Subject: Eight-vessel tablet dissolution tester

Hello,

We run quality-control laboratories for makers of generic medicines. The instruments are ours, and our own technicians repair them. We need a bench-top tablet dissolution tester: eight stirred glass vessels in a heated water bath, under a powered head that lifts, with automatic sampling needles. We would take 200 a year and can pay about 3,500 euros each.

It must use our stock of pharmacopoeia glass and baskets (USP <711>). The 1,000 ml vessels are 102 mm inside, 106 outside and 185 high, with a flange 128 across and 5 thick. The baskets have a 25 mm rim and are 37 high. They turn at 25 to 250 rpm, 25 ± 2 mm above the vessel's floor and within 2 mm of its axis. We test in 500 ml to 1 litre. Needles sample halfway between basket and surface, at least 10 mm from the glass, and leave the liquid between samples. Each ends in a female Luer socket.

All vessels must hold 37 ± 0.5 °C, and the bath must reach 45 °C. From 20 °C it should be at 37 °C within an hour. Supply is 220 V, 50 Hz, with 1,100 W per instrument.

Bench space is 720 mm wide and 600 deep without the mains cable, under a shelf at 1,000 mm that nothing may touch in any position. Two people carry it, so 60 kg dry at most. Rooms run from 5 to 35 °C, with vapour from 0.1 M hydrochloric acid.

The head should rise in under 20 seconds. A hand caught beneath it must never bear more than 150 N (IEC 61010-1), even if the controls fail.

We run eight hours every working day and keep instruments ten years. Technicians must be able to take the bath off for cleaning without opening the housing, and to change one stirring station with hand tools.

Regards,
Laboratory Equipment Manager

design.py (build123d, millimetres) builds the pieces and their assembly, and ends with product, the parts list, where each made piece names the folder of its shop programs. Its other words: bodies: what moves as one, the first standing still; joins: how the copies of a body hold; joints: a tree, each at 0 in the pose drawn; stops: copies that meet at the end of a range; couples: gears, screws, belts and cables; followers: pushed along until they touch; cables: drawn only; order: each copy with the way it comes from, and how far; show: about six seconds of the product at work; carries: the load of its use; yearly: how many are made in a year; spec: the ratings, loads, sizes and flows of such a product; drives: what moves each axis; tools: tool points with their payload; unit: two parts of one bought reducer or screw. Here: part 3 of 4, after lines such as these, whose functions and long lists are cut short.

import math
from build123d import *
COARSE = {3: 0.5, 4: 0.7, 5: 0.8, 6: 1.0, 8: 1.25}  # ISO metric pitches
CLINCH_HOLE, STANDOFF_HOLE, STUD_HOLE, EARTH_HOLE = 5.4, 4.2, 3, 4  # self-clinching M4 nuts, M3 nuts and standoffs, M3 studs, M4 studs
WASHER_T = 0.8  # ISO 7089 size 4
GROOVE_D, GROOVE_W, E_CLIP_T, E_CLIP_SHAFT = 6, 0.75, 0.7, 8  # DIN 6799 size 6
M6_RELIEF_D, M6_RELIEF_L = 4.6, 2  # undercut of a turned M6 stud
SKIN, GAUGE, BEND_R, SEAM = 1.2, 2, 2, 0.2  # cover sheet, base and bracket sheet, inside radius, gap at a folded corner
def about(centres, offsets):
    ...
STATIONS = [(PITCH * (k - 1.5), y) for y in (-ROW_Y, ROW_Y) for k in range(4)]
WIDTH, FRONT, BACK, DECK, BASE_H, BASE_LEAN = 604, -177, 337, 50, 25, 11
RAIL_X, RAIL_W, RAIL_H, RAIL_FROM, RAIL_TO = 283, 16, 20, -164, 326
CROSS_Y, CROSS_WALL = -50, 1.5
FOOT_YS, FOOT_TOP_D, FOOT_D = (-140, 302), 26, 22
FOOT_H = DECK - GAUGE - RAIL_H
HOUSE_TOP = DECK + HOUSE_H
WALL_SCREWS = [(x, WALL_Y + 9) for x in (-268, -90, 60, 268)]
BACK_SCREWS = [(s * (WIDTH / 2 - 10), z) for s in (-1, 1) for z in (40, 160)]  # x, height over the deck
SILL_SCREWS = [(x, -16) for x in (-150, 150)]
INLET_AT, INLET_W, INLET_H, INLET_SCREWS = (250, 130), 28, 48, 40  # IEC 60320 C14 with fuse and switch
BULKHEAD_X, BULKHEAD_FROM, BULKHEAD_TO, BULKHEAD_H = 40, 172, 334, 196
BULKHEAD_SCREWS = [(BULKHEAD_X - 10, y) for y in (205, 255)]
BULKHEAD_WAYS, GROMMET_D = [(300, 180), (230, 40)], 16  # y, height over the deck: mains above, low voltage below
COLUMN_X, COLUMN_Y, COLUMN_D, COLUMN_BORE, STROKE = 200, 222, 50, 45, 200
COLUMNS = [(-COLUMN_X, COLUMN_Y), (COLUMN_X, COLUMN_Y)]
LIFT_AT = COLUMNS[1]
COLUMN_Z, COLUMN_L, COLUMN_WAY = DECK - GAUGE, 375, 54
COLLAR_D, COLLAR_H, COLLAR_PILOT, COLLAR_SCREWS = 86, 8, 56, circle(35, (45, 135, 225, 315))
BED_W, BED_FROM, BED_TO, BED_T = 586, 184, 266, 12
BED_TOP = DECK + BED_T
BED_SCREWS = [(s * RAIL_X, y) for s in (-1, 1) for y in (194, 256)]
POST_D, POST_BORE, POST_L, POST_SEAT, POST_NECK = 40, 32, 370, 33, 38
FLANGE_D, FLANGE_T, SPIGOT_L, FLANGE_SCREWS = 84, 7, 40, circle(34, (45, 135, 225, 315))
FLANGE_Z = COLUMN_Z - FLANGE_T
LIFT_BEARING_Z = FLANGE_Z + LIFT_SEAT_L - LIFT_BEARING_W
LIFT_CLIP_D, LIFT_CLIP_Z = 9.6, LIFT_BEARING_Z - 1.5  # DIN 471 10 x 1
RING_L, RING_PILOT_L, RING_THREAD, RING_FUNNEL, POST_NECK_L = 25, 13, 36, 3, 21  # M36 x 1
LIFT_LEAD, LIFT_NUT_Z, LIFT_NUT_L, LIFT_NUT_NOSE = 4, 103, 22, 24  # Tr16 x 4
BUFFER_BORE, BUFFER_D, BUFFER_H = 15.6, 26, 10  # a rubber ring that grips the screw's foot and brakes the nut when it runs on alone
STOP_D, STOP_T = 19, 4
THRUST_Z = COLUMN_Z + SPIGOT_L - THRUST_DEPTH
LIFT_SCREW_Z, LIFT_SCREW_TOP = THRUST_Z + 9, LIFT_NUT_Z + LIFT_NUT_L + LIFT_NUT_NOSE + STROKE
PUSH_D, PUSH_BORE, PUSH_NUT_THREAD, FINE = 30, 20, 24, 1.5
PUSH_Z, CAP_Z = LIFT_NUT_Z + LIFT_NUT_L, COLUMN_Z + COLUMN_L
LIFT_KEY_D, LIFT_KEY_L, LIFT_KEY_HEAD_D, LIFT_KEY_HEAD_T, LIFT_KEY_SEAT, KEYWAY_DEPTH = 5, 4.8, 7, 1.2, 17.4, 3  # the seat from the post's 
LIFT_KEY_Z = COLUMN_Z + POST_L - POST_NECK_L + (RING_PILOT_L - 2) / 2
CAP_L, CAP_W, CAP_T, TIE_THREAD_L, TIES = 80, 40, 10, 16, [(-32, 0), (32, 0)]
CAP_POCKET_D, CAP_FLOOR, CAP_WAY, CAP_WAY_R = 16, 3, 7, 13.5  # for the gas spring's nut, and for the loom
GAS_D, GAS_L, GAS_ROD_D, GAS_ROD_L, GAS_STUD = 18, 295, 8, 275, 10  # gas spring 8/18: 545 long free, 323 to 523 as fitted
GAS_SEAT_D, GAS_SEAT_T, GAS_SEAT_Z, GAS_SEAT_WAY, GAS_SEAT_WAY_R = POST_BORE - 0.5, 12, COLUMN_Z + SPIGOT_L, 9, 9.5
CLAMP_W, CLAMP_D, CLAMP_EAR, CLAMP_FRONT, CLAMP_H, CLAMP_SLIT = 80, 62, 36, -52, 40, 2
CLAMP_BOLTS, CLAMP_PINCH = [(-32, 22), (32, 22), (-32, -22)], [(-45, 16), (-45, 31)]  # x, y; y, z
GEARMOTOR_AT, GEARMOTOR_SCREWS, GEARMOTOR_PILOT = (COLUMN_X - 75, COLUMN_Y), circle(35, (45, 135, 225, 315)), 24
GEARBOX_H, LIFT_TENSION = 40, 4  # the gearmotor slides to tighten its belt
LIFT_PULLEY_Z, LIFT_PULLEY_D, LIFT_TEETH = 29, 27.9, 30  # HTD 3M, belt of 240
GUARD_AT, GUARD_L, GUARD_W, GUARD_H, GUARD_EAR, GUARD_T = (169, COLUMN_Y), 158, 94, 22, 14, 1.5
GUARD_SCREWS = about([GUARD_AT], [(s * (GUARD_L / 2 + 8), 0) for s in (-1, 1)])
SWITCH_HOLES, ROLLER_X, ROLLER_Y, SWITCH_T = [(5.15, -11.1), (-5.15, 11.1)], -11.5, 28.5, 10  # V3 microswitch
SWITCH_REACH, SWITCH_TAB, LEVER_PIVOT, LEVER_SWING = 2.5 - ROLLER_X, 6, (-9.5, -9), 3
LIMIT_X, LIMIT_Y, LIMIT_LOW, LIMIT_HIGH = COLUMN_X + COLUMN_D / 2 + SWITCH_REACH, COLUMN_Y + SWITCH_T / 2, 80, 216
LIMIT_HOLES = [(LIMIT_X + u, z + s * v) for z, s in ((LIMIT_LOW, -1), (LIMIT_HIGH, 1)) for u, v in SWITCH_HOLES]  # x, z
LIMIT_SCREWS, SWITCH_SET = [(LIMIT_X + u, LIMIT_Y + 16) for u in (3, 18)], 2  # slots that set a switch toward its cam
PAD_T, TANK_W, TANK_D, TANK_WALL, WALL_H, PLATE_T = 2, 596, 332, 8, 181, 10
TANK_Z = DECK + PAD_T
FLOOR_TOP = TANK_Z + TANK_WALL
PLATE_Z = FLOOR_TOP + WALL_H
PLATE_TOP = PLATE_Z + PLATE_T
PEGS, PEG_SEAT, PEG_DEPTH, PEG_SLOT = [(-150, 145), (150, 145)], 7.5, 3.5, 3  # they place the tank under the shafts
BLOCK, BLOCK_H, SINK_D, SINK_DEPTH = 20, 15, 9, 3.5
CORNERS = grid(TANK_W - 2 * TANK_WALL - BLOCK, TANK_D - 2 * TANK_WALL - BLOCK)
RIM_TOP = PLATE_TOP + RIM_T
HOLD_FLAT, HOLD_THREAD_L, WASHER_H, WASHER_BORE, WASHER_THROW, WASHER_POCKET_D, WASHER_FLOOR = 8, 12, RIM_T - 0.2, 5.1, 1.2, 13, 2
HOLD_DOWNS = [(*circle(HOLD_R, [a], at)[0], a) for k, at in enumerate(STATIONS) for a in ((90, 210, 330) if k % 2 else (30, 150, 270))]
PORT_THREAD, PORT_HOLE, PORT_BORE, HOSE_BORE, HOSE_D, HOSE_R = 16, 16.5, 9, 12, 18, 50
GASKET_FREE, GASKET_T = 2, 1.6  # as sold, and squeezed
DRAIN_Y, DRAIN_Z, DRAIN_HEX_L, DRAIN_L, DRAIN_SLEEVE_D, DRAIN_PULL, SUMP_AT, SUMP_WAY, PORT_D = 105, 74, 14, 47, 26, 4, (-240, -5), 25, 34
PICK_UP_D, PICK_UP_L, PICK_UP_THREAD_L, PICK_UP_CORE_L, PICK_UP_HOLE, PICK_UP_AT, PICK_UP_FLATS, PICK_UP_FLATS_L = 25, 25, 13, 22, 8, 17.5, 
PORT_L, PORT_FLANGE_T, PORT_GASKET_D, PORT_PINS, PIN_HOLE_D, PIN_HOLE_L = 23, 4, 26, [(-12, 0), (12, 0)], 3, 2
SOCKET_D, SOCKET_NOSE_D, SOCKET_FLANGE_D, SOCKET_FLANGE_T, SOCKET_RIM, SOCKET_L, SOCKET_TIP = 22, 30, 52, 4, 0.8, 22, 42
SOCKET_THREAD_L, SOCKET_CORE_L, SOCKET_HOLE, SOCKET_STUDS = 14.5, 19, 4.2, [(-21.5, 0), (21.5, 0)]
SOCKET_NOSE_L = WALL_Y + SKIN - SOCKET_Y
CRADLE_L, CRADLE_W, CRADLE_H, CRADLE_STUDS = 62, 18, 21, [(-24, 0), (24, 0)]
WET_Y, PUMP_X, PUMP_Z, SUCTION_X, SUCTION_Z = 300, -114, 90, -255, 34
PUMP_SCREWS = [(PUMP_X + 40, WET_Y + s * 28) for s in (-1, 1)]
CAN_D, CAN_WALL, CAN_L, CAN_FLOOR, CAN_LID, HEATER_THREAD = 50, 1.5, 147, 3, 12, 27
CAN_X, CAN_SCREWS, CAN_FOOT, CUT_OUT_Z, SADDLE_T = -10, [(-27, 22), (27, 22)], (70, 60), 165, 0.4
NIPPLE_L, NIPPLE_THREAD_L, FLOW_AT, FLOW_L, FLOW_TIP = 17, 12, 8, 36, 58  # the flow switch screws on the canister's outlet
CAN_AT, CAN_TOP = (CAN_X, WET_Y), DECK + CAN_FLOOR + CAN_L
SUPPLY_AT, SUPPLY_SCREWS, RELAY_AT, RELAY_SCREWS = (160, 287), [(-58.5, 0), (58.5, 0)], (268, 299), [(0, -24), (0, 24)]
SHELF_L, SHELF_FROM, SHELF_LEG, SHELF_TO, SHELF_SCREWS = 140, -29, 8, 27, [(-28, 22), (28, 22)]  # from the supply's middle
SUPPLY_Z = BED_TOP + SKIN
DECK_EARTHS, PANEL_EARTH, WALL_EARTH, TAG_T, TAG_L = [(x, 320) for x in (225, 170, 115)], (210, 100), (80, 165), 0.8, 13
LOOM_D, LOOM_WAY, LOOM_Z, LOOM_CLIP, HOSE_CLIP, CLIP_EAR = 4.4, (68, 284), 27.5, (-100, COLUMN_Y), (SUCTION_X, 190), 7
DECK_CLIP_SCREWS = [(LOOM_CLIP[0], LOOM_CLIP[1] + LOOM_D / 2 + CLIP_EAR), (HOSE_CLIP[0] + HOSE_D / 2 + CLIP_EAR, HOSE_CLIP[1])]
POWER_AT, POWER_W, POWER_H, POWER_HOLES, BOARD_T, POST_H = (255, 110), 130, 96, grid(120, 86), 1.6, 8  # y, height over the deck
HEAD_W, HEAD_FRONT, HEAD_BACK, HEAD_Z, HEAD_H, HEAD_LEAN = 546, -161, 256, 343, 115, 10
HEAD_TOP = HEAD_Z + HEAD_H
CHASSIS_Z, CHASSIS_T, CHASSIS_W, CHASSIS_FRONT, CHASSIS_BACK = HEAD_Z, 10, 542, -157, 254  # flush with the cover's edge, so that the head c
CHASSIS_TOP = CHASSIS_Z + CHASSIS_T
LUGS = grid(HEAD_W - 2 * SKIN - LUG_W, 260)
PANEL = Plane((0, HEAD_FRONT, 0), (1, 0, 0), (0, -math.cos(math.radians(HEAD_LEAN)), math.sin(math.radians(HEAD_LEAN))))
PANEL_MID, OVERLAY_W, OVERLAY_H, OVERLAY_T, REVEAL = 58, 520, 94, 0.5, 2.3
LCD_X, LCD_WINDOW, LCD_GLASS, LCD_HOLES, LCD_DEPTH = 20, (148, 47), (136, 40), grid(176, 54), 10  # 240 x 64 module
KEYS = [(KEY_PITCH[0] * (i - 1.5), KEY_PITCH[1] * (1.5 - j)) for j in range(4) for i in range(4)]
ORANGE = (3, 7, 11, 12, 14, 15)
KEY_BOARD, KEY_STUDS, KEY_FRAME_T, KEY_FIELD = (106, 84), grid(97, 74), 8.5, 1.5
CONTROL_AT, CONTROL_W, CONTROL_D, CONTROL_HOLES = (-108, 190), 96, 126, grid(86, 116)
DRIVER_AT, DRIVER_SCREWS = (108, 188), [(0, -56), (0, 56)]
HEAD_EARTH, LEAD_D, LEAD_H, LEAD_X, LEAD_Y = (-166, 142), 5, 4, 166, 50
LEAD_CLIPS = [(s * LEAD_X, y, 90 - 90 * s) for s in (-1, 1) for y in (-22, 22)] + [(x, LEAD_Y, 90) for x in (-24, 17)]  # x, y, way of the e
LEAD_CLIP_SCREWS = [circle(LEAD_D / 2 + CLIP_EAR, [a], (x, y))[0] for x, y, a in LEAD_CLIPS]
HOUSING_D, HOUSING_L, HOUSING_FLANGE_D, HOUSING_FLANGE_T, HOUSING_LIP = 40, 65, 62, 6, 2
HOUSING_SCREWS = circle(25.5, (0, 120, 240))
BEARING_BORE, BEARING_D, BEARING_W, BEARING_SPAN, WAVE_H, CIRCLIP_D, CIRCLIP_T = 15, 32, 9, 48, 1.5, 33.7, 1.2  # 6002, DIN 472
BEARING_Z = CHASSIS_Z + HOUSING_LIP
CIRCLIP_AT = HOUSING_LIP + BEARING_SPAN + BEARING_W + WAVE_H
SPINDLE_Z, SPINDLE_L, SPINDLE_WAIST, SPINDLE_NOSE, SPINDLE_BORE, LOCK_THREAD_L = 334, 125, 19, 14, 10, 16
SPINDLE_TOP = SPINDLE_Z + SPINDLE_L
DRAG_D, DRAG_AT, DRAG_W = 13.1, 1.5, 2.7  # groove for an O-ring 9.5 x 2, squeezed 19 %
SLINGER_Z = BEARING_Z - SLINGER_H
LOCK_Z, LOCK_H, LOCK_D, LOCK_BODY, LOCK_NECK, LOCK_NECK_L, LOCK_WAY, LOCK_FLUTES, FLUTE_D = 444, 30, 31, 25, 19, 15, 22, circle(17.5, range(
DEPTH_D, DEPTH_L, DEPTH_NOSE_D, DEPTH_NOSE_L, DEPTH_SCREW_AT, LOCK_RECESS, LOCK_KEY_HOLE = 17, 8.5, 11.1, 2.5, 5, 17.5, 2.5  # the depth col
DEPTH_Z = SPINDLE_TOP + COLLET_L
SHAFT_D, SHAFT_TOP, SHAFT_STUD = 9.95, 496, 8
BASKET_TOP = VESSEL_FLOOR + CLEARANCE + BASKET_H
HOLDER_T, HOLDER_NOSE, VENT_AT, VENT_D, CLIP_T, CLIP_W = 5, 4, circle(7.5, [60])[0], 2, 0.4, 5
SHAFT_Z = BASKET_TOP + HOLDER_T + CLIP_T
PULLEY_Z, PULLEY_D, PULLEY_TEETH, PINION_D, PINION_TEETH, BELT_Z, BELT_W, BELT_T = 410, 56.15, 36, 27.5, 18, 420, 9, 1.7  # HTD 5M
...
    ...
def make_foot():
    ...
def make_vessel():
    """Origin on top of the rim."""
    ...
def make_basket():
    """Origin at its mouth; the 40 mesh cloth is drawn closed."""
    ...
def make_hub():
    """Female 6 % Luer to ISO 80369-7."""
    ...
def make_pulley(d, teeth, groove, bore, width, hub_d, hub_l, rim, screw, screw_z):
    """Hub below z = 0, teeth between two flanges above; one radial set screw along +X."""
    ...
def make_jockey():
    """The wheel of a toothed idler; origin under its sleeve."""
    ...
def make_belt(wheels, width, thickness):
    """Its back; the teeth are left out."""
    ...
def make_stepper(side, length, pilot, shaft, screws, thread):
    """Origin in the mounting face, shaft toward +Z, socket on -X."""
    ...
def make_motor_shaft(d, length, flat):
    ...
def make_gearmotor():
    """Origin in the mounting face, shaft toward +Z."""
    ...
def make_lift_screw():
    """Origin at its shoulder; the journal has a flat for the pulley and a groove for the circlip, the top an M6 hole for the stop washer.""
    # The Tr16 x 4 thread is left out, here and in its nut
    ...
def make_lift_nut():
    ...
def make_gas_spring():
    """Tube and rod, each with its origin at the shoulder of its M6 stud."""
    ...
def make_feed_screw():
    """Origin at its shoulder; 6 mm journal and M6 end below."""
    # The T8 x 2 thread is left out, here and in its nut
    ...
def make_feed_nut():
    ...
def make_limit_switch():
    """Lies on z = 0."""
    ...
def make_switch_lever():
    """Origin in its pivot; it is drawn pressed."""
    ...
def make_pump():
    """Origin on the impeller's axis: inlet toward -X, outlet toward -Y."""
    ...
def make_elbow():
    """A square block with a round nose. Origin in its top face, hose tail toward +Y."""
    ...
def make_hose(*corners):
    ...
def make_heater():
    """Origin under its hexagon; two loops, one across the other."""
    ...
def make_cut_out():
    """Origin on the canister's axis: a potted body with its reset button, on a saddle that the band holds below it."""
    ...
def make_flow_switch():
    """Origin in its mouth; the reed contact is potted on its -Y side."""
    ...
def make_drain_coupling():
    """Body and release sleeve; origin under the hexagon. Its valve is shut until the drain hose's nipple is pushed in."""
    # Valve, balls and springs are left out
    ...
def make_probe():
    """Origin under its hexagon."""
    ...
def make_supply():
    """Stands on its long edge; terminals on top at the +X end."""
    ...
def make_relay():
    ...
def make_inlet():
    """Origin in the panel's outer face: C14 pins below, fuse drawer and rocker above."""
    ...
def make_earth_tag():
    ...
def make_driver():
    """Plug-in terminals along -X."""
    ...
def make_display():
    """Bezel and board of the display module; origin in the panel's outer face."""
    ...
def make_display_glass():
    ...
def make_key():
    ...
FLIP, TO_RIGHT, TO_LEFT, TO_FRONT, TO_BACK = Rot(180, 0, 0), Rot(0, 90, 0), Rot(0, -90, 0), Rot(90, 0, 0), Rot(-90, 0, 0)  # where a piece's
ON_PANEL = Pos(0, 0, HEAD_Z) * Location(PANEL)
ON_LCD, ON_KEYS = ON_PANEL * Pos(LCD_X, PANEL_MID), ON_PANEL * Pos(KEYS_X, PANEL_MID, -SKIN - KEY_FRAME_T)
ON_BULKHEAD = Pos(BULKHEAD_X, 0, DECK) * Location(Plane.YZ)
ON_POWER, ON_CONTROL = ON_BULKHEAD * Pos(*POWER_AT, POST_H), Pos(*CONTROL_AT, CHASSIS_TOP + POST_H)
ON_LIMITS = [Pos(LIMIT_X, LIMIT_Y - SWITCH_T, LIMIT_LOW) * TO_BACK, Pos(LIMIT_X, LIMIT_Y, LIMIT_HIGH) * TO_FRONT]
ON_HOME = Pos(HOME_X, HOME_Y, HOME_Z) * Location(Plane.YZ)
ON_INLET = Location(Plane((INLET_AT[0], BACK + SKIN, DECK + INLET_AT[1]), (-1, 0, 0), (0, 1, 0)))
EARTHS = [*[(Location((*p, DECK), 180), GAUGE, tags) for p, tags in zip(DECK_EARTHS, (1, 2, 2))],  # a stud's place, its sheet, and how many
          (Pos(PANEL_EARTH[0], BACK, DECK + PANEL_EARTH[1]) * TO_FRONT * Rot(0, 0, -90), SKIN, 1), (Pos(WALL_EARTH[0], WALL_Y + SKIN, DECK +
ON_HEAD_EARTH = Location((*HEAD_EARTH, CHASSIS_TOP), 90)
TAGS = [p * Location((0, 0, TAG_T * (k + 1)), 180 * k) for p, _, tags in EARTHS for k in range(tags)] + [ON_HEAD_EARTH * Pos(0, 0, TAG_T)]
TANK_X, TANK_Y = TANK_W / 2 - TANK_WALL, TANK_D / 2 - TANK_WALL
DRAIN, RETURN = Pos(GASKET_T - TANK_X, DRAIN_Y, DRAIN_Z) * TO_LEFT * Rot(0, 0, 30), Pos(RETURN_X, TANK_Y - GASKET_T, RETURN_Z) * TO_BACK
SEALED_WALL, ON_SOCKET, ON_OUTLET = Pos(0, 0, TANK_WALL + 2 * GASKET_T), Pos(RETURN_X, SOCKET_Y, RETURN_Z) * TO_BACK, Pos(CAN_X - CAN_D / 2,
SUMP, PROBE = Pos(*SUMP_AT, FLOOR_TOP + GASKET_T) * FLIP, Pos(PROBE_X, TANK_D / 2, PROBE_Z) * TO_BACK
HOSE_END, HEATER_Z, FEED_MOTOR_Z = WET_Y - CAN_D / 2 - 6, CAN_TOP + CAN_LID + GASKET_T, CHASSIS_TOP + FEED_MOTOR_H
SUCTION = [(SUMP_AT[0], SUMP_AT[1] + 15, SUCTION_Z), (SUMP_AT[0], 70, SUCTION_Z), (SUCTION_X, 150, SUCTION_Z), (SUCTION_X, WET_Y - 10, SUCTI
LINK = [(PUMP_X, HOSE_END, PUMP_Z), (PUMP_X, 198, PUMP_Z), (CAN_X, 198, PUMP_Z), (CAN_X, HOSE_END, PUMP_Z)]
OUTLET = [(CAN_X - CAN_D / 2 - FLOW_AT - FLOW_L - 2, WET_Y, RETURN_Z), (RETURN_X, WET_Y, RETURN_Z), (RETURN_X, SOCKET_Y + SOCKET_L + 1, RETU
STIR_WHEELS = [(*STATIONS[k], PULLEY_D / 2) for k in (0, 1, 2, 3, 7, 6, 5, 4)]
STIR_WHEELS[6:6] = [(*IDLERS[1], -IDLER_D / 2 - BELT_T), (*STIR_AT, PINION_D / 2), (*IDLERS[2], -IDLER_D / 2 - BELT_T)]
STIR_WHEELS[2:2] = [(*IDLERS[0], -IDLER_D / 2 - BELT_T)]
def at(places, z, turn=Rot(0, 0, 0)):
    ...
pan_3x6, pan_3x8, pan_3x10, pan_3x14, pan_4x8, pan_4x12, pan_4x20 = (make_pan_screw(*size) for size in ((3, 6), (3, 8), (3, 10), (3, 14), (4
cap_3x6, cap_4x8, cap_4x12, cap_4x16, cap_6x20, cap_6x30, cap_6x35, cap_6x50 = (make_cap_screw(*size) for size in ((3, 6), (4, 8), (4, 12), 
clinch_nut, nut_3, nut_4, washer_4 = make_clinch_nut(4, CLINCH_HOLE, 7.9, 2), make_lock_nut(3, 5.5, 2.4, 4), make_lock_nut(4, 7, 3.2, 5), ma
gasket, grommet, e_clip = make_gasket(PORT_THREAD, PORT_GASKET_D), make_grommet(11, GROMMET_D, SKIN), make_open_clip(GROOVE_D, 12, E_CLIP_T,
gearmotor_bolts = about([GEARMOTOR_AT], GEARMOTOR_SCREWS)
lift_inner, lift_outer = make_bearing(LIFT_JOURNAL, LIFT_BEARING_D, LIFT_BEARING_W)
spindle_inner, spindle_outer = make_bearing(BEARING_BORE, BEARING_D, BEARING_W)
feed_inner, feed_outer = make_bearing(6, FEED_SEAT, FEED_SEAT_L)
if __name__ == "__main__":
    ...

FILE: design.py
    switch, lever, key = make_limit_switch(), make_switch_lever(), make_key()
    drain_body, drain_sleeve = make_drain_coupling()
    gas_tube, gas_rod = make_gas_spring()
    washer_3, washer_5 = make_ring(3.2, 9, WASHER_T), make_ring(5.3, 10, 1)
    jockeys = [Pos(*place, FEED_PULLEY_Z + k * JOCKEY_W) for k, place in enumerate(JOCKEYS)]
    bearings = at(STATIONS, BEARING_Z) + at(STATIONS, BEARING_Z + BEARING_SPAN)
    hose_ends = [Pos(SUCTION[0]) * TO_BACK, Pos(SUCTION[-1]) * TO_LEFT, Pos(LINK[0]) * TO_FRONT, Pos(LINK[-1]) * TO_FRONT, Pos(OUTLET[0]) * TO_LEFT, Pos(OUTLET[-1]) * TO_BACK]
    feed_pulleys = [Pos(*FEEDS[0], FEED_PULLEY_Z + 8.4) * FLIP, Pos(*FEEDS[1], FEED_PULLEY_Z + 7.6)]
    lift_pulleys = at([LIFT_AT, GEARMOTOR_AT], LIFT_PULLEY_Z)

    def each(piece, places):
        return [place * piece for place in places]

    assembly = Compound(children=[
        Pos(0, 0, DECK) * make_base_tray(),  # Base tray-1
        *each(make_base_rail(), at([(-RAIL_X, 0), (RAIL_X, 0)], DECK - GAUGE)),  # Base rail
        Pos(0, CROSS_Y, DECK - GAUGE - RAIL_H / 2) * make_cross_tube(),  # Cross tube-1
        *each(make_foot(), at([(s * RAIL_X, y) for y in FOOT_YS for s in (-1, 1)], 0)),  # Foot
        *each(clinch_nut, at(DECK_NUTS, DECK - GAUGE, FLIP) + [Pos(x, BACK - GAUGE, DECK + z) * TO_FRONT for x, z in SILL_SCREWS]),  # Base nut
        Pos(0, 0, DECK) * make_housing_shell(),  # Housing shell-1
        Pos(0, 0, DECK) * make_housing_front(),  # Housing front-1
        *each(clinch_nut, at(WALL_SCREWS, DECK + SKIN)),  # Wall nut
        *each(pan_4x8, at(WALL_SCREWS, DECK - GAUGE, FLIP)),  # Wall screw
        Pos(0, BACK + SKIN, DECK) * TO_FRONT * make_back_panel(),  # Back panel-1
        *each(clinch_nut, [Pos(x, BACK - SKIN, DECK + z) * TO_FRONT for x, z in BACK_SCREWS]),  # Back nut
        *each(pan_4x8, [Pos(x, BACK + SKIN, DECK + z) * TO_BACK for x, z in BACK_SCREWS + SILL_SCREWS]),  # Back screw
        Pos(BULKHEAD_X, 0, DECK) * make_bulkhead(),  # Bulkhead-1
        *each(cap_4x8, at(BULKHEAD_SCREWS, BED_TOP + SKIN)),  # Bulkhead screw
        *each(grommet, [ON_BULKHEAD * Pos(p) for p in BULKHEAD_WAYS]),  # Bulkhead grommet
        Pos(BULKHEAD_X + SKIN / 2, BED_TO, DECK) * make_edge_seal(),  # Edge seal-1
        Pos(*LOOM_WAY, DECK - GAUGE) * make_grommet(8, GROMMET_D, GAUGE, lip=2.5, barb=0.8),  # Deck grommet-1
        Pos(*LOOM_CLIP, DECK - GAUGE) * Rot(0, 0, 90) * FLIP * make_cable_clip(LOOM_D, DECK - GAUGE - LOOM_Z),  # Loom clip-1
        Pos(*HOSE_CLIP, DECK - GAUGE) * FLIP * make_cable_clip(HOSE_D, DECK - GAUGE - SUCTION_Z),  # Hose hanger-1
        *each(cap_4x12, at(DECK_CLIP_SCREWS, DECK - GAUGE - 1.5, FLIP)),  # Deck clip screw

        Pos(0, 0, DECK) * make_lift_bed(),  # Lift bed-1
        *each(cap_6x30, at(BED_SCREWS, BED_TOP)),  # Bed screw
        *each(make_post_foot(), at(COLUMNS, FLANGE_Z)),  # Post foot
        *each(cap_6x20, at(about(COLUMNS, FLANGE_SCREWS), BED_TOP)),  # Post screw
        *each(make_post(), at(COLUMNS, COLUMN_Z)),  # Post
        *each(make_guide_ring(), at(COLUMNS, COLUMN_Z + POST_L - POST_NECK_L)),  # Guide ring
        *each(make_column(), at(COLUMNS, COLUMN_Z)),  # Column
        *each(make_column_bush(), at(COLUMNS, COLUMN_Z)),  # Column bush
        *each(make_collar(), at(COLUMNS, HOUSE_TOP)),  # Collar
        *each(clinch_nut, at(about(COLUMNS, COLLAR_SCREWS), HOUSE_TOP - SKIN, FLIP)),  # Collar nut
        *each(cap_4x12, at(about(COLUMNS, COLLAR_SCREWS), HOUSE_TOP + COLLAR_H)),  # Collar screw
        Pos(*LIFT_AT, LIFT_BEARING_Z) * lift_inner,  # Lift bearing inner ring-1
        Pos(*LIFT_AT, LIFT_BEARING_Z) * lift_outer,  # Lift bearing outer ring-1
        Pos(*LIFT_AT, LIFT_CLIP_Z) * make_open_clip(LIFT_CLIP_D, 13.2, 1, 2),  # Lift circlip-1
        Pos(*LIFT_AT, THRUST_Z) * make_ring(11, 24, 6.4),  # Thrust bearing-1
        Pos(*LIFT_AT, THRUST_Z + 6.5) * make_ring(10, 24, 2.5),  # Thrust bearing shaft washer-1
        Pos(*LIFT_AT, LIFT_SCREW_Z) * make_lift_screw(),  # Lift screw-1
        Pos(*LIFT_AT, LIFT_NUT_Z) * make_lift_nut(),  # Lift nut-1
        Pos(*LIFT_AT, LIFT_SCREW_Z) * make_ring(BUFFER_BORE, BUFFER_D, BUFFER_H),  # Lift buffer-1

        Pos(*LIFT_AT, LIFT_SCREW_TOP) * make_stop_washer(),  # Stop washer-1
        Pos(*LIFT_AT, LIFT_SCREW_TOP + STOP_T) * make_cap_screw(6, 16),  # Stop screw-1
        Pos(*LIFT_AT, PUSH_Z) * make_push_tube(),  # Push tube-1
        Pos(COLUMN_X + LIFT_KEY_SEAT, COLUMN_Y, LIFT_KEY_Z) * TO_RIGHT * make_lift_key(),  # Lift key-1
        Pos(*COLUMNS[0], GAS_SEAT_Z) * make_gas_spring_seat(),  # Gas spring seat-1
        Pos(*COLUMNS[0], GAS_SEAT_Z + GAS_SEAT_T) * gas_rod,  # Gas spring rod-1
        Pos(*COLUMNS[0], CAP_Z) * FLIP * gas_tube,  # Gas spring tube-1
        Pos(*COLUMNS[0], CAP_Z + CAP_FLOOR) * make_nut(6, 10, 5.2),  # Gas spring nut-1
        Pos(*GEARMOTOR_AT, BED_TOP) * FLIP * make_gearmotor(),  # Lift gearmotor-1
        Pos(*GEARMOTOR_AT, BED_TOP) * FLIP * make_motor_shaft(10, BED_TOP - LIFT_PULLEY_Z, 15),  # Lift gearmotor shaft-1
        *each(make_cap_screw(4, 65), at(gearmotor_bolts, BED_TOP + GEARBOX_H)),  # Gearmotor screw
        *each(washer_4, at(gearmotor_bolts, DECK - GAUGE, FLIP)),  # Gearmotor washer
        *each(nut_4, at(gearmotor_bolts, DECK - GAUGE - WASHER_T, FLIP)),  # Gearmotor nut
        *each(make_pulley(LIFT_PULLEY_D, LIFT_TEETH, 1.8, 10, 9.4, 0, 0, 32, 4, 5.7), lift_pulleys),  # Lift pulley
        *each(make_set_screw(4, 8), [p * Pos(12.5, 0, 5.7) * TO_RIGHT for p in lift_pulleys]),  # Lift set screw
        Pos(0, 0, LIFT_PULLEY_Z + 1.2) * make_belt([(*p, LIFT_PULLEY_D / 2) for p in (LIFT_AT, GEARMOTOR_AT)], 9, 1.2),  # Lift belt-1
        Pos(*GUARD_AT, DECK - GAUGE) * make_belt_guard(),  # Belt guard-1
        *each(cap_4x12, at(GUARD_SCREWS, DECK - GAUGE - GUARD_T, FLIP)),  # Guard screw
        Pos(LIMIT_X, LIMIT_Y, BED_TOP) * make_limit_bracket(),  # Limit bracket-1
        *each(washer_4, at(LIMIT_SCREWS, BED_TOP + GAUGE)),  # Limit bracket washer
        *each(cap_4x12, at(LIMIT_SCREWS, BED_TOP + GAUGE + WASHER_T)),  # Limit bracket screw
        *each(switch, ON_LIMITS),  # Limit switch
        *each(lever, [p * Pos(LEVER_PIVOT) for p in ON_LIMITS]),  # Limit lever
        *each(make_cap_screw(3, 20), [Pos(x, LIMIT_Y + GAUGE, z) * TO_BACK for x, z in LIMIT_HOLES]),  # Limit switch screw
        *each(nut_3, [Pos(x, LIMIT_Y - SWITCH_T, z) * TO_FRONT for x, z in LIMIT_HOLES]),  # Limit switch nut
        *each(make_column_clamp(), at(COLUMNS, CHASSIS_TOP)),  # Column clamp
        *each(cap_6x50, at(about(COLUMNS, CLAMP_BOLTS), CHASSIS_TOP + CLAMP_H)),  # Clamp bolt
        *each(cap_6x35, [Pos(x + CLAMP_EAR / 2, y + v, CHASSIS_TOP + z) * TO_RIGHT for x, y in COLUMNS for v, z in CLAMP_PINCH]),  # Pinch screw
        *each(make_ring(6.4, 10, CAP_Z - CHASSIS_TOP - CLAMP_H), at(about(COLUMNS, TIES), CHASSIS_TOP + CLAMP_H)),  # Tie spacer
        *each(make_column_cap(), at(COLUMNS, CAP_Z)),  # Column cap
        *each(cap_6x50, at(about(COLUMNS, TIES), CAP_Z + CAP_T)),  # Tie screw
        Pos(CAP_WAY_R - COLUMN_X, COLUMN_Y, CAP_Z) * make_grommet(LOOM_D, CAP_WAY, CAP_T, barb=0.8),  # Loom grommet-1
        Pos(*COLUMNS[0], FLANGE_Z) * make_loom_bush(),  # Loom bush-1

        Pos(0, 0, DECK) * make_pad(),  # Pad-1
        *each(washer_4, at(PEGS, DECK)),  # Peg washer
        *each(cap_4x8, at(PEGS, DECK + WASHER_T)),  # Tank peg
        Pos(0, 0, TANK_Z) * FLIP * make_tank_floor(),  # Tank floor-1
        Pos(0, -TANK_Y, FLOOR_TOP) * TO_FRONT * make_tank_front(),  # Tank front-1
        Pos(0, TANK_D / 2, FLOOR_TOP) * TO_FRONT * make_tank_back(),  # Tank back-1
        Pos(-TANK_W / 2, 0, FLOOR_TOP) * Location(Plane.YZ) * make_tank_left(),  # Tank left wall-1
        Pos(TANK_X, 0, FLOOR_TOP) * Location(Plane.YZ) * make_tank_right(),  # Tank right wall-1
        *each(make_corner_block(), at(CORNERS, PLATE_Z)),  # Corner block
        Pos(0, 0, PLATE_TOP) * make_vessel_plate(),  # Vessel plate-1
        *each(pan_4x20, at(CORNERS, PLATE_TOP - SINK_DEPTH)),  # Plate screw
        *each(make_vessel(), at(STATIONS, RIM_TOP)),  # Vessel
        *each(make_threaded_rod(5, 25), at([p[:2] for p in HOLD_DOWNS], PLATE_Z + 25)),  # Hold-down stud
        *each(make_centring_washer(), [Location((x, y, PLATE_TOP), angle + 90) * Pos(-WASHER_THROW, 0) for x, y, angle in HOLD_DOWNS]),  # Centring washer
        *each(make_nut(5, 8, 2.5), at([p[:2] for p in HOLD_DOWNS], PLATE_TOP + WASHER_FLOOR)),  # Centring nut
        *each(make_hold_down_knob(), [Location((x, y, RIM_TOP), angle) for x, y, angle in HOLD_DOWNS]),  # Hold-down knob
        *each(make_tank_port(), [SUMP, RETURN]),  # Tank port
        *each(gasket, [DRAIN, RETURN, SUMP] + [p * Pos(0, 0, GASKET_T + TANK_WALL) for p in (DRAIN, RETURN, SUMP)]),  # Port gasket
        DRAIN * SEALED_WALL * drain_body,  # Drain coupling-1
        DRAIN * SEALED_WALL * drain_sleeve,  # Drain sleeve-1
        Pos(DRAIN.position) * TO_RIGHT * make_drain_pick_up(),  # Drain pick-up-1
        ON_SOCKET * make_return_socket(),  # Return socket-1
        *each(make_clinch_stud(3, 12), [ON_SOCKET * Pos(*p, SOCKET_NOSE_L - SKIN) for p in SOCKET_STUDS]),  # Socket stud
        *each(washer_3, [ON_SOCKET * Pos(*p, SOCKET_NOSE_L + SOCKET_FLANGE_T) for p in SOCKET_STUDS]),  # Socket washer
        *each(nut_3, [ON_SOCKET * Pos(*p, SOCKET_NOSE_L + SOCKET_FLANGE_T + WASHER_T) for p in SOCKET_STUDS]),  # Socket nut
        Pos(*SUMP_AT, TANK_Z - GASKET_T) * make_elbow(),  # Elbow-1
        Pos(*SUMP_AT, DECK - GAUGE) * make_elbow_cradle(),  # Elbow cradle-1
        *each(make_clinch_stud(4, 12), at(about([SUMP_AT], CRADLE_STUDS), DECK, FLIP)),  # Cradle stud
        *each(nut_4, at(about([SUMP_AT], CRADLE_STUDS), DECK - 2 * GAUGE, FLIP)),  # Cradle nut
        PROBE * make_gasket(10, 15),  # Probe gasket-1
        PROBE * Pos(0, 0, GASKET_T) * make_probe(),  # Temperature probe-1
        PROBE * Pos(0, 0, -TANK_WALL) * FLIP * make_ring(10.5, 20, 2),  # Probe washer-1
        PROBE * Pos(0, 0, -TANK_WALL - 2) * FLIP * make_nut(10, 16, 8.4),  # Probe nut-1
        Pos(PUMP_X, WET_Y, PUMP_Z) * make_pump(),  # Pump-1
        *each(cap_4x8, at(PUMP_SCREWS, DECK + 3)),  # Pump screw
        Pos(*CAN_AT, DECK) * make_canister_floor(),  # Canister floor-1
        Pos(*CAN_AT, DECK + CAN_FLOOR) * make_canister_tube(),  # Canister tube-1
        Pos(*CAN_AT, CAN_TOP) * make_canister_lid(),  # Canister lid-1
        Pos(CAN_X, WET_Y - CAN_D / 2, PUMP_Z) * TO_FRONT * make_canister_spigot(),  # Canister spigot-1
        ON_OUTLET * make_canister_nipple(),  # Canister nipple-1
        ON_OUTLET * Pos(0, 0, NIPPLE_L) * make_gasket(10, 15),  # Flow switch gasket-1
        ON_OUTLET * Pos(0, 0, FLOW_AT) * make_flow_switch(),  # Flow switch-1
        *each(cap_4x8, at(about([CAN_AT], CAN_SCREWS), DECK + CAN_FLOOR)),  # Canister screw
        Pos(*CAN_AT, HEATER_Z - GASKET_T) * make_gasket(HEATER_THREAD, 36),  # Heater gasket-1
        Pos(*CAN_AT, HEATER_Z) * make_heater(),  # Heater-1
        Pos(*CAN_AT, CUT_OUT_Z) * make_cut_out(),  # Thermal cut-out-1
        Pos(CAN_X + SADDLE_T / 2, WET_Y, CUT_OUT_Z - 12) * Rot(0, 180, 0) * make_worm_clip(CAN_D + SADDLE_T - 0.1),  # Cut-out band-1
        make_hose(*SUCTION),  # Suction hose-1
        make_hose(*LINK),  # Pump hose-1
        make_hose(*OUTLET),  # Return hose-1
        *each(make_worm_clip(HOSE_D - 0.6), [p * Pos(0, 0, 2) for p in hose_ends]),  # Hose clip

        Pos(*SUPPLY_AT, DECK) * make_supply_shelf(),  # Supply shelf-1
        *each(cap_4x8, at(about([SUPPLY_AT], SHELF_SCREWS), DECK + SKIN)),  # Shelf screw
        Pos(*SUPPLY_AT, SUPPLY_Z) * make_supply(),  # Power supply-1
        *each(make_cap_screw(3, 5), at(about([SUPPLY_AT], SUPPLY_SCREWS), BED_TOP, FLIP)),  # Supply screw
        Pos(*RELAY_AT, DECK) * make_relay(),  # Heater relay-1
        *each(pan_4x8, at(about([RELAY_AT], RELAY_SCREWS), DECK + 3)),  # Relay screw
        *each(make_clinch_stud(4, 12), [p * Pos(0, 0, -sheet) for p, sheet, _ in EARTHS]),  # Earth stud
        *each(make_ring(4.3, 8, TAG_T), [p for p, *_ in EARTHS] + [ON_HEAD_EARTH]),  # Earth washer
        *each(make_earth_tag(), TAGS),  # Earth tag
        *each(nut_4, [p * Pos(0, 0, TAG_T * (tags + 1)) for p, _, tags in EARTHS]),  # Earth nut
        ON_HEAD_EARTH * Pos(0, 0, 2 * TAG_T) * pan_4x8,  # Earth screw-1
        ON_INLET * make_inlet(),  # Mains inlet-1
        *each(pan_3x10, [ON_INLET * Pos(s * INLET_SCREWS / 2, 0, 3) for s in (-1, 1)]),  # Inlet screw
        *each(nut_3, [ON_INLET * Pos(s * INLET_SCREWS / 2, 0, -SKIN) * FLIP for s in (-1, 1)]),  # Inlet nut
        *each(make_ring(3, STANDOFF_HOLE, POST_H), [ON_POWER * Pos(*p, -POST_H) for p in POWER_HOLES]),  # Board standoff
        ON_POWER * make_power_board(),  # Power board-1
        *each(cap_3x6, [ON_POWER * Pos(*p, BOARD_T) for p in POWER_HOLES]),  # Power board screw

        Pos(0, 0, CHASSIS_Z) * make_chassis(),  # Chassis-1
        Pos(0, 0, HEAD_Z) * make_head_cover(),  # Head cover-1
        *each(make_cover_lug(), at(LUGS, CHASSIS_TOP)),  # Cover lug
        *each(pan_4x20, at(LUGS, CHASSIS_Z, FLIP)),  # Cover screw
        ON_PANEL * Pos(0, PANEL_MID) * make_overlay(),  # Overlay-1
        ON_LCD * make_display(),  # Display-1
        ON_LCD * make_display_glass(),  # Display glass-1
        *each(make_ring(3, STANDOFF_HOLE, LCD_DEPTH), [ON_LCD * Pos(p) * FLIP for p in LCD_HOLES]),  # Display standoff
        *each(pan_3x6, [ON_LCD * Pos(*p, -LCD_DEPTH - BOARD_T) * FLIP for p in LCD_HOLES]),  # Display screw
        ON_KEYS * make_key_frame(),  # Key frame-1
        ON_KEYS * Pos(0, 0, -BOARD_T) * make_key_board(),  # Key board-1
        *each(key, [ON_KEYS * Pos(p) for k, p in enumerate(KEYS) if k not in ORANGE]),  # Number key
        *each(key, [ON_KEYS * Pos(KEYS[k]) for k in ORANGE]),  # Function key
        *each(make_clinch_stud(3, 18), [ON_KEYS * Pos(*p, KEY_FRAME_T + SKIN) * FLIP for p in KEY_STUDS]),  # Key stud
        *each(nut_3, [ON_KEYS * Pos(*p, -BOARD_T) * FLIP for p in KEY_STUDS]),  # Key nut
        *each(make_spacer(), [ON_CONTROL * Pos(*p, -POST_H) for p in CONTROL_HOLES]),  # Board spacer
        ON_CONTROL * make_controller(),  # Controller-1
        *each(pan_3x6, [ON_CONTROL * Pos(*p, BOARD_T) for p in CONTROL_HOLES]),  # Controller screw
        Pos(*DRIVER_AT, CHASSIS_TOP) * make_driver(),  # Stepper driver-1
        *each(pan_4x12, at(about([DRIVER_AT], DRIVER_SCREWS), CHASSIS_TOP + 3)),  # Driver screw
        *each(make_cable_clip(LEAD_D, LEAD_H), [Location((x, y, CHASSIS_TOP), angle) for x, y, angle in LEAD_CLIPS]),  # Lead clip
        *each(pan_4x8, at(LEAD_CLIP_SCREWS, CHASSIS_TOP + 1.5)),  # Lead clip screw

        *each(make_bearing_housing(), at(STATIONS, CHASSIS_Z)),  # Bearing housing
        *each(cap_4x16, at(about(STATIONS, HOUSING_SCREWS), CHASSIS_TOP + HOUSING_FLANGE_T)),  # Housing screw
        *each(spindle_inner, bearings),  # Spindle bearing inner ring
        *each(spindle_outer, bearings),  # Spindle bearing outer ring
        *each(make_ring(27, 31.5, WAVE_H), at(STATIONS, CHASSIS_Z + CIRCLIP_AT - WAVE_H)),  # Wave washer
        *each(make_open_clip(28, CIRCLIP_D, CIRCLIP_T, 6), at(STATIONS, CHASSIS_Z + CIRCLIP_AT)),  # Circlip
        *each(make_spindle(), at(STATIONS, SPINDLE_Z)),  # Spindle
        *each(make_slinger(), at(STATIONS, SLINGER_Z)),  # Slinger
        *each(make_pulley(PULLEY_D, PULLEY_TEETH, 3, SPINDLE_NOSE, BELT_W + 2, 30, 8, 62, 4, -4), at(STATIONS, PULLEY_Z + 8)),  # Spindle pulley
        *each(make_set_screw(4, 8), at(about(STATIONS, [(SPINDLE_NOSE / 2 + 8, 0)]), PULLEY_Z + 4, TO_RIGHT)),  # Spindle set screw
        *each(make_o_ring(9.5, 2), at(STATIONS, SPINDLE_Z + DRAG_AT + DRAG_W / 2)),  # Drag ring
        *each(make_collet(), at(STATIONS, SPINDLE_TOP)),  # Collet
        *each(make_lock_knob(), at(STATIONS, LOCK_Z)),  # Lock knob
        *each(make_depth_collar(), at(STATIONS, DEPTH_Z)),  # Depth collar
        *each(make_set_screw(3, 3), at(about(STATIONS, [(0, SHAFT_D / 2 + 3)]), DEPTH_Z + DEPTH_SCREW_AT, TO_BACK)),  # Depth set screw
        *each(make_shaft(), at(STATIONS, SHAFT_Z)),  # Shaft
        *each(make_basket_holder(), at(STATIONS, BASKET_TOP)),  # Basket holder
        *each(make_basket_clip(), at(STATIONS, BASKET_TOP + HOLDER_T)),  # Basket clip
        *each(make_basket(), at(STATIONS, BASKET_TOP)),  # Basket
        Pos(*STIR_AT, CHASSIS_TOP) * make_stir_bracket(),  # Stirring bracket-1
        *each(cap_4x12, at(about([STIR_AT], STIR_FEET), CHASSIS_TOP + STIR_T)),  # Stirring bracket screw
        Location((*STIR_AT, STIR_Z), -90) * make_stepper(57, 56, STIR_PILOT, 8, STIR_SCREWS, 4),  # Stirring motor-1
        Pos(*STIR_AT, STIR_Z) * make_motor_shaft(8, 21, 19),  # Stirring motor shaft-1
        *each(pan_4x8, at(about([STIR_AT], STIR_SCREWS), STIR_Z + STIR_T)),  # Stirring motor screw
        Pos(*STIR_AT, PULLEY_Z + 8) * make_pulley(PINION_D, PINION_TEETH, 3, 8, BELT_W + 2, 20, 6, 32, 4, -2.5),  # Motor pulley-1
        Pos(STIR_AT[0] + 9.5, STIR_AT[1], PULLEY_Z + 5.5) * TO_RIGHT * make_set_screw(4, 6),  # Motor set screw-1
        Pos(0, 0, BELT_Z) * make_belt(STIR_WHEELS, BELT_W, BELT_T),  # Stirring belt-1
        *each(make_idler_post(), at(IDLERS, CHASSIS_TOP)),  # Idler post
        *each(make_ring(6.4, 12, 1.6), at(IDLERS, CHASSIS_Z - 1.6)),  # Idler post washer
        *each(cap_6x20, at(IDLERS, CHASSIS_Z - 1.6, FLIP)),  # Idler post screw
        *each(make_ring(8, 12, IDLER_W), at(IDLERS, IDLER_Z)),  # Idler sleeve
        *each(make_ring(12.1, IDLER_D, IDLER_W - 1), at(IDLERS, IDLER_Z + 0.5)),  # Idler
        *each(washer_5, at(IDLERS, IDLER_Z + IDLER_W)),  # Idler washer
        *each(make_cap_screw(5, 10), at(IDLERS, IDLER_Z + IDLER_W + 1)),  # Idler screw

        Pos(0, 0, CHASSIS_TOP) * make_feed_bracket(),  # Needle motor bracket-1
        *each(washer_4, at(FEED_FEET, CHASSIS_TOP + GAUGE)),  # Needle bracket washer
        *each(cap_4x12, at(FEED_FEET, CHASSIS_TOP + GAUGE + WASHER_T)),  # Needle bracket screw
        Pos(0, 0, FEED_MOTOR_Z) * FLIP * make_stepper(42, 40, FEED_PILOT, 5, FEED_MOTOR_SCREWS, 3),  # Needle motor-1
        Pos(0, 0, FEED_MOTOR_Z) * FLIP * make_motor_shaft(5, FEED_SHAFT_L, 18),  # Needle motor shaft-1
        *each(pan_3x6, at(FEED_MOTOR_SCREWS, FEED_MOTOR_Z - GAUGE, FLIP)),  # Needle motor screw
        Pos(0, 0, FEED_PULLEY_Z) * make_pulley(FEED_PULLEY_D, FEED_TEETH, 1.2, 5, FEED_PULLEY_H - 2, 0, 0, 18, 3, 8),  # Double pulley-1
        Pos(5, 0, FEED_PULLEY_Z + 8) * TO_RIGHT * make_set_screw(3, 3),  # Double pulley set screw-1
        *each(make_pulley(FEED_PULLEY_D, FEED_TEETH, 1.2, 8, 6.4, 18, 7.6, 18, 4, -3.8), feed_pulleys),  # Feed pulley
        *each(make_set_screw(4, 4), [p * Pos(8, 0, -3.8) * TO_RIGHT for p in feed_pulleys]),  # Feed set screw
        *each(make_belt([(*p, FEED_PULLEY_D / 2) for p in ((0, 0), JOCKEYS[1], FEEDS[1])], 6, 0.6), [Pos(0, 0, FEED_BELT_ZS[0] + 6) * Rot(0, 180, 0), Pos(0, 0, FEED_BELT_ZS[1])]),  # Feed belt
        *each(make_ring(JOCKEY_BORE, JOCKEY_SLEEVE_D, JOCKEY_W), jockeys),  # Jockey sleeve
        *each(make_jockey(), jockeys),  # Jockey
        Pos(*JOCKEYS[1], FEED_PULLEY_Z) * make_ring(5.3, JOCKEY_SLEEVE_D, JOCKEY_W),  # Jockey spacer-1
        *each(washer_5, at(JOCKEYS, CHASSIS_TOP) + at(JOCKEYS, CHASSIS_Z, FLIP)),  # Jockey washer

        jockeys[0] * Pos(0, 0, JOCKEY_W) * make_pan_screw(5, 30),  # Lower jockey screw-1
        jockeys[1] * Pos(0, 0, JOCKEY_W) * make_pan_screw(5, 35),  # Upper jockey screw-1
        *each(make_lock_nut(5, 8, 4.7, 6.2), at(JOCKEYS, CHASSIS_Z - 1, FLIP)),  # Jockey nut
        *each(feed_inner, at(FEEDS, CHASSIS_TOP - FEED_SEAT_L)),  # Feed bearing inner ring
        *each(feed_outer, at(FEEDS, CHASSIS_TOP - FEED_SEAT_L)),  # Feed bearing outer ring
        *each(washer_3, at(FEED_KEEPERS, CHASSIS_TOP)),  # Keeper washer
        *each(cap_3x6, at(FEED_KEEPERS, CHASSIS_TOP + WASHER_T)),  # Keeper screw
        *each(make_feed_screw(), at(FEEDS, CHASSIS_TOP)),  # Feed screw
        *each(make_lock_nut(6, 10, 5.2, 7), at(FEEDS, CHASSIS_TOP - FEED_SEAT_L, FLIP)),  # Feed lock nut
        *each(make_feed_nut(), at(FEEDS, CARRIER_Z)),  # Feed nut
        *each(pan_3x8, at(about(FEEDS, FEED_SCREWS), CARRIER_Z + CARRIER_T)),  # Feed nut screw
        *each(make_guide_rod(), at(RODS, CHASSIS_TOP)),  # Guide rod
        *each(e_clip, at(RODS, SLIDE_Z - E_CLIP_T) + at(RODS, SLIDE_Z + SLIDE_L + NEEDLE_STROKE)),  # Rod clip
        Pos(0, 0, CARRIER_Z) * make_carrier(),  # Carrier-1
        *each(make_carrier_bush(), at(RODS, SLIDE_Z)),  # Carrier bush
        *each(make_grommet(NEEDLE_D - 0.2, GRIP_D, CARRIER_T), at(NEEDLES, CARRIER_Z)),  # Needle grommet
        ON_HOME * switch,  # Home switch-1
        ON_HOME * Location(LEVER_PIVOT, LEVER_SWING) * lever,  # Home lever-1
        *each(pan_3x14, [Pos(HOME_X + SWITCH_T, y, z) * TO_RIGHT for y, z in HOME_HOLES]),  # Home switch screw
        *each(make_clinch_nut(3, STANDOFF_HOLE, 6.3, 1.5), [Pos(HOME_X - GAUGE, y, z) * TO_LEFT for y, z in HOME_HOLES]),  # Home switch nut
        *each(make_needle_bush(), at(NEEDLES, CHASSIS_TOP)),  # Needle bush
        *each(make_needle_guide(), at(NEEDLES, HEAD_TOP)),  # Needle guide
        *each(e_clip, at(NEEDLES, CHASSIS_TOP + BUSH_CLIP_AT, FLIP) + at(NEEDLES, HEAD_TOP + GUIDE_CLIP_AT, FLIP)),  # Guide clip
        *each(make_needle(), at(NEEDLES, NEEDLE_TIP)),  # Needle
        *each(make_needle_sleeve(), at(NEEDLES, CARRIER_Z + CARRIER_T + 1.5)),  # Needle sleeve
        *each(make_hub(), at(about(NEEDLES, [(HUB_FROM, 0)]), NEEDLE_TOP, TO_RIGHT)),  # Needle hub
    ])


# ---------------------------------------------------------------- product
WHITE, BLACK, STEEL, ALU, BRIGHT = "#f1f1ec paint", "black plastic", "zinc steel", "aluminium", "stainless steel"
UP, DOWN, LEFT, RIGHT, FORE, AFT = [0, 0, 1], [0, 0, -1], [-1, 0, 0], [1, 0, 0], [0, -1, 0], [0, 1, 0]
OUTWARD, INWARD = list(PANEL.z_dir), list(-PANEL.z_dir)
EIGHT, TWO, THREE = range(1, 9), (1, 2), (1, 2, 3)


def made(folder, material, finish, **more):
    return {"folder": folder, "material": material, "finish": finish, **more}


def bought(name, finish, material, grams, **more):
    return {"bought": name, "finish": finish, "material": material, "grams": grams, **more}


def thread(male, d, start, end, places=((0, 0),), pitch=None):
    return [{"male": male, "d": d, "pitch": pitch or COARSE[d], "from": [x, y, start], "to": [x, y, end]} for x, y in places]


def radial_thread(d, z, inner, outer):
    return [{"male": False, "d": d, "pitch": COARSE[d], "from": [outer, 0, z], "to": [inner, 0, z]}]


def copies(name, last=1, first=1):
    return [f"{name}-{n}" for n in range(first, last + 1)]


def ones(*names, n=1):
    return [f"{name}-{n}" for name in names]


def put(what, way=UP, travel=30):
    return {"put": [what] if isinstance(what, str) else what, "from": way, "travel": travel}


def laid(what, how="wound"):
    return {"put": [what] if isinstance(what, str) else what, "in_place": how}


def group(name, first, *steps):
    return {"group": name, "steps": [{"put": [first] if isinstance(first, str) else first}, *steps]}


STANDARD = {
    "ISO7045 M3x6": ["Display screw", "Controller screw", "Needle motor screw"], "ISO7045 M3x8": ["Feed nut screw"], "ISO7045 M3x10": ["Inlet screw"], "ISO7045 M3x14": ["Home switch screw"],
    "ISO7045 M4x8": ["Wall screw", "Back screw", "Relay screw", "Stirring motor screw"],
    "ISO4762 M3x5": ["Supply screw"], "ISO4762 M3x6": ["Power board screw"], "ISO4762 M3x20": ["Limit switch screw"], "ISO4762 M4x8": ["Pump screw", "Canister screw", "Bulkhead screw", "Shelf screw"],
    "ISO4762 M4x12": ["Limit bracket screw", "Guard screw", "Deck clip screw"], "ISO4762 M4x65": ["Gearmotor screw"], "ISO4762 M5x10": ["Idler screw"],
    "ISO4762 M6x16": ["Stop screw"], "ISO4762 M6x20": ["Post screw"], "ISO4762 M6x30": ["Bed screw"], "ISO4762 M6x35": ["Pinch screw"], "ISO4762 M6x50": ["Tie screw"],
    "ISO4026 M3x3": ["Double pulley set screw"], "ISO4026 M4x4": ["Feed set screw"], "ISO4026 M4x6": ["Motor set screw"], "ISO4026 M4x8": ["Lift set screw", "Spindle set screw"],
    "ISO10511 M3": ["Inlet nut", "Key nut", "Limit switch nut", "Socket nut"], "ISO10511 M4": ["Earth nut", "Gearmotor nut", "Cradle nut"], "ISO4032 M6": ["Gas spring nut"],
    "ISO7089 M4": ["Gearmotor washer", "Limit bracket washer", "Needle bracket washer"], "ISO7089 M5": ["Idler washer"], "NYLON M10": ["Probe washer"], "DIN6799 6": ["Rod clip"],
    "CLINCH M3": ["Home switch nut"], "CLINCH M4": ["Base nut", "Wall nut", "Back nut", "Collar nut"], "STANDOFF M3x8": ["Board standoff"], "STANDOFF M3x10": ["Display standoff"],
    "STUD M3x12": ["Socket stud"], "STUD M3x18": ["Key stud"], "STUD M4x12": ["Earth stud", "Cradle stud"],
    "BEARING 6900": ["Lift bearing inner ring", "Lift bearing outer ring"], "BEARING 6002": ["Spindle bearing inner ring", "Spindle bearing outer ring"],
}
# What lies in the bath, or shows in the head's underside over the vessels' acid, is stainless.
STAINLESS = {
    "ISO7045 M4x8": ["Earth screw", "Lead clip screw"], "ISO7045 M4x12": ["Driver screw"], "ISO7045 M4x20": ["Plate screw", "Cover screw"], "ISO7045 M5x30": ["Lower jockey screw"], "ISO7045 M5x35": ["Upper jockey screw"],
    "ISO4762 M3x6": ["Keeper screw"], "ISO4762 M4x8": ["Tank peg"], "ISO4762 M4x12": ["Stirring bracket screw", "Needle bracket screw"], "ISO4762 M4x16": ["Housing screw"],
    "ISO4762 M6x20": ["Idler post screw"], "ISO4762 M6x50": ["Clamp bolt"], "ROD M5x25": ["Hold-down stud"], "ISO4035 M5": ["Centring nut"], "ISO4026 M3x3": ["Depth set screw"], "ISO4032 M10x1": ["Probe nut"],
    "ISO10511 M5": ["Jockey nut"], "ISO10511 M6": ["Feed lock nut"], "ISO7089 M4": ["Peg washer"], "ISO7089 M5": ["Jockey washer"], "ISO7089 M6": ["Idler post washer"], "DIN6799 6": ["Guide clip"],
}
GEARMOTOR, LIFT_SET, THRUST = "DC gear motor 60 mm, 24 V 30 W, 200 rpm, 1.2 N m", "lead screw Tr16 x 4 with bronze nut and machined ends", "thrust ball bearing 51100, 10 x 24 x 9"
STIR_MOTOR, FEED_MOTOR = "stepper motor NEMA 23, 1.8 deg, 2.8 A, 1.2 N m", "stepper motor NEMA 17, 1.8 deg, 1 A, 0.35 N m"
FEED_SET, IDLER, DISPLAY = "lead screw T8 x 2 with brass nut and machined end", "smooth idler 30 x 14, bore 8, on two sealed ball bearings", "graphic LCD module 240 x 64, 5 V, yellow-green"
SWITCH, HOSE = "microswitch V3 with roller lever, 250 V 10 A", "braided silicone hose 12 x 18, least bend radius 45"
JOCKEY, COUPLING = "toothed idler GT2, 20 teeth, bore 5, on two ball bearings", "self-closing bulkhead quick coupling M16 x 1.5, bore 9"
GAS_SPRING = "gas spring 8/18, stroke 250, length 545, M6 studs, 70 N, seal friction 30 N at most, damped in compression"

PIECES = {
    "Base tray": made("base_tray", "steel DC01", WHITE), "Base rail": made("base_rail", "mild steel S235", WHITE), "Cross tube": made("cross_tube", "mild steel S235", WHITE),
    "Housing shell": made("housing_shell", "steel DC01", WHITE), "Housing front": made("housing_front", "steel DC01", WHITE), "Back panel": made("back_panel", "aluminium 5052-H32", WHITE),
    "Bulkhead": made("bulkhead", "galvanised steel DX51D", STEEL), "Belt guard": made("belt_guard", "galvanised steel DX51D", STEEL), "Limit bracket": made("limit_bracket", "galvanised steel DX51D", STEEL),
    "Supply shelf": made("supply_shelf", "galvanised steel DX51D", STEEL),
    "Lift bed": made("lift_bed", "aluminium 6061-T6", ALU), "Post foot": made("post_foot", "aluminium 7075-T6", ALU),
    "Post": made("post", "structural steel S355", "chrome", threads=thread(True, RING_THREAD, POST_L, POST_L - POST_NECK_L + RING_PILOT_L - 0.5, pitch=1)),
    "Guide ring": made("guide_ring", "PTFE", "white plastic", threads=thread(False, RING_THREAD, RING_PILOT_L, RING_L, pitch=1)), "Column bush": made("column_bush", "PTFE", "white plastic"), "Column": made("column", "aluminium 6063-T6", ALU),
    "Collar": made("collar", "acetal (POM)", BLACK), "Column clamp": made("column_clamp", "aluminium 6061-T6", ALU),
    "Push tube": made("push_tube", "aluminium 6061-T6", ALU), "Column cap": made("column_cap", "aluminium 6061-T6", ALU), "Stop washer": made("stop_washer", "steel C45", "steel"),
    "Lift key": made("lift_key", "phosphor bronze", "bronze"), "Gas spring seat": made("gas_spring_seat", "acetal (POM)", "white plastic", threads=thread(False, 6, GAS_SEAT_T, 0)),
    "Pad": made("pad", "rubber EPDM", "#4f9ba5 plastic"), "Tank floor": made("tank_floor", "acrylic", "clear"), "Tank front": made("tank_front", "acrylic", "clear"),
    "Tank back": made("tank_back", "acrylic", "clear"), "Tank left wall": made("tank_left_wall", "acrylic", "clear"), "Tank right wall": made("tank_right_wall", "acrylic", "clear"),
    "Corner block": made("corner_block", "acrylic", "clear"), "Vessel plate": made("vessel_plate", "acrylic", "clear"),
    "Hold-down knob": made("hold_down_knob", "acetal (POM)", BLACK), "Centring washer": made("centring_washer", "acetal (POM)", "white plastic"),
    "Tank port": made("tank_port", "stainless steel 316", BRIGHT, threads=thread(True, PORT_THREAD, PORT_L, 3, pitch=FINE)),
    "Return socket": made("return_socket", "stainless steel 316", BRIGHT, threads=thread(False, PORT_THREAD, 0, SOCKET_THREAD_L, pitch=FINE)),
    "Drain pick-up": made("drain_pick_up", "acetal (POM)", "white plastic", threads=thread(False, PORT_THREAD, 0, PICK_UP_THREAD_L, pitch=FINE)), "Elbow cradle": made("elbow_cradle", "galvanised steel DX51D", STEEL),
    "Canister tube": made("canister_tube", "stainless steel 304", BRIGHT), "Canister floor": made("canister_floor", "stainless steel 304", BRIGHT),
    "Canister lid": made("canister_lid", "stainless steel 304", BRIGHT), "Canister spigot": made("canister_spigot", "stainless steel 304", BRIGHT),
    "Canister nipple": made("canister_nipple", "stainless steel 304", BRIGHT, threads=thread(True, PORT_THREAD, NIPPLE_L, NIPPLE_L - NIPPLE_THREAD_L, pitch=FINE)),
    "Chassis": made("chassis", "aluminium 6061-T6", ALU, threads=thread(False, 6, CHASSIS_T, 0, RODS)), "Head cover": made("head_cover", "steel DC01", WHITE), "Cover lug": made("cover_lug", "mild steel S235", WHITE),
    "Overlay": made("overlay", "PET", "#1f3fc8 plastic"), "Key frame": made("key_frame", "acetal (POM)", BLACK),
    "Key board": made("key_board", "FR4", "green plastic"), "Controller": made("controller", "FR4", "green plastic"), "Power board": made("power_board", "FR4", "green plastic"),
    "Bearing housing": made("bearing_housing", "aluminium 6061-T6", ALU), "Slinger": made("slinger", "acetal (POM)", "white plastic"), "Collet": made("collet", "acetal (POM)", "white plastic", flexible=True),
    "Spindle": made("spindle", "stainless steel 303", BRIGHT, threads=thread(True, SPINDLE_NOSE, SPINDLE_L, SPINDLE_L - LOCK_THREAD_L - 1, pitch=1)), "Depth collar": made("depth_collar", "aluminium 6061-T6", "black paint"),
    "Lock knob": made("lock_knob", "aluminium 6061-T6", "black paint", threads=thread(False, SPINDLE_NOSE, 0, LOCK_THREAD_L, pitch=1)),
    "Shaft": made("shaft", "stainless steel 316", BRIGHT, threads=thread(True, 6, -SHAFT_STUD, -M6_RELIEF_L)),
    "Basket holder": made("basket_holder", "stainless steel 316", BRIGHT, threads=thread(False, 6, HOLDER_T, -HOLDER_NOSE)),
    "Basket clip": made("basket_clip", "stainless steel 316", BRIGHT, flexible=True),
    "Stirring bracket": made("stirring_bracket", "aluminium 5052-H32", ALU), "Idler post": made("idler_post", "aluminium 6061-T6", ALU),
    "Needle": made("needle", "stainless steel 316", BRIGHT), "Needle sleeve": made("needle_sleeve", "stainless steel 316", BRIGHT),
    "Needle guide": made("needle_guide", "acetal (POM)", "white plastic"), "Needle bush": made("needle_bush", "acetal (POM)", "white plastic"),
    "Carrier": made("carrier", "aluminium 5052-H32", ALU), "Carrier bush": made("carrier_bush", "phosphor bronze", "bronze"),
    "Guide rod": made("guide_rod", "stainless steel 303", BRIGHT, threads=thread(True, 6, -ROD_STUD, -M6_RELIEF_L)), "Needle motor bracket": made("needle_motor_bracket", "galvanised steel DX51D", STEEL),

    **{name: {"bought": size} for size, names in STANDARD.items() for name in names},
    **{name: {"bought": size, "finish": BRIGHT, "material": "stainless steel 304"} for size, names in STAINLESS.items() for name in names}, "Collar screw": {"bought": "ISO4762 M4x12", "finish": "blackened steel"},
    **{name: {"bought": "BEARING 626", "finish": BRIGHT, "material": "stainless steel 420"} for name in ("Feed bearing inner ring", "Feed bearing outer ring")},
    "Drag ring": {"bought": "ORING 9.5x2", "material": "rubber EPDM"},
    "Gas spring tube": bought(GAS_SPRING, "black paint", "mild steel S235", 180, threads=thread(True, 6, -GAS_STUD, 0)), "Gas spring rod": bought(GAS_SPRING, "chrome", "steel C45", 110, threads=thread(True, 6, -GAS_STUD, 0)),
    "Tie spacer": bought("spacer sleeve 6.4 x 10 x 30", STEEL, "mild steel S235", 11), "Jockey spacer": bought("spacer sleeve 5.3 x 8 x 8", STEEL, "mild steel S235", 2),
    **{name: bought("large washer ISO 7093 size 3", STEEL, "mild steel S235", 0.3) for name in ("Keeper washer", "Socket washer")}, "Earth washer": bought("serrated lock washer DIN 6798 A 4.3", STEEL, "spring steel", 0.2),
    "Lift circlip": bought("circlip DIN 471 10 x 1", "blackened steel", "spring steel", 0.3, flexible=True),
    "Lead clip": bought("nylon cable clip 5", "white plastic", "PA6", 0.6), "Loom clip": bought("nylon stand-off cable clip 4.4", "white plastic", "PA6", 1), "Hose hanger": bought("nylon pipe clip 18", "white plastic", "PA6", 2),
    "Wave washer": bought("bearing preload wave spring washer 27 x 31.5, free height 2.5", "blackened steel", "spring steel", 1),
    "Circlip": bought("circlip DIN 472 32 x 1.2", "blackened steel", "spring steel", 2, flexible=True),
    "Board spacer": bought("hexagon spacer 8 long, male and female M3", "brass", "brass C360", 2, threads=thread(True, 3, 0, -6) + thread(False, 3, POST_H, POST_H - 6)),
    "Foot": bought("rubber machine foot 26 x 28 with M8 stud", "black rubber", "rubber NR", 25, threads=thread(True, 8, FOOT_H + 14, FOOT_H)),
    "Bulkhead grommet": bought("grommet 11 x 16 for 1.2 sheet", "black rubber", "rubber EPDM", 1), "Deck grommet": bought("push-in grommet 8 x 16 for 2 sheet", "black rubber", "rubber EPDM", 1),
    "Loom grommet": bought("slit strain-relief grommet 4.4 x 7", "black rubber", "rubber EPDM", 0.5), "Loom bush": bought("slit strain-relief bush 4.4 x 22", "black rubber", "rubber EPDM", 4),
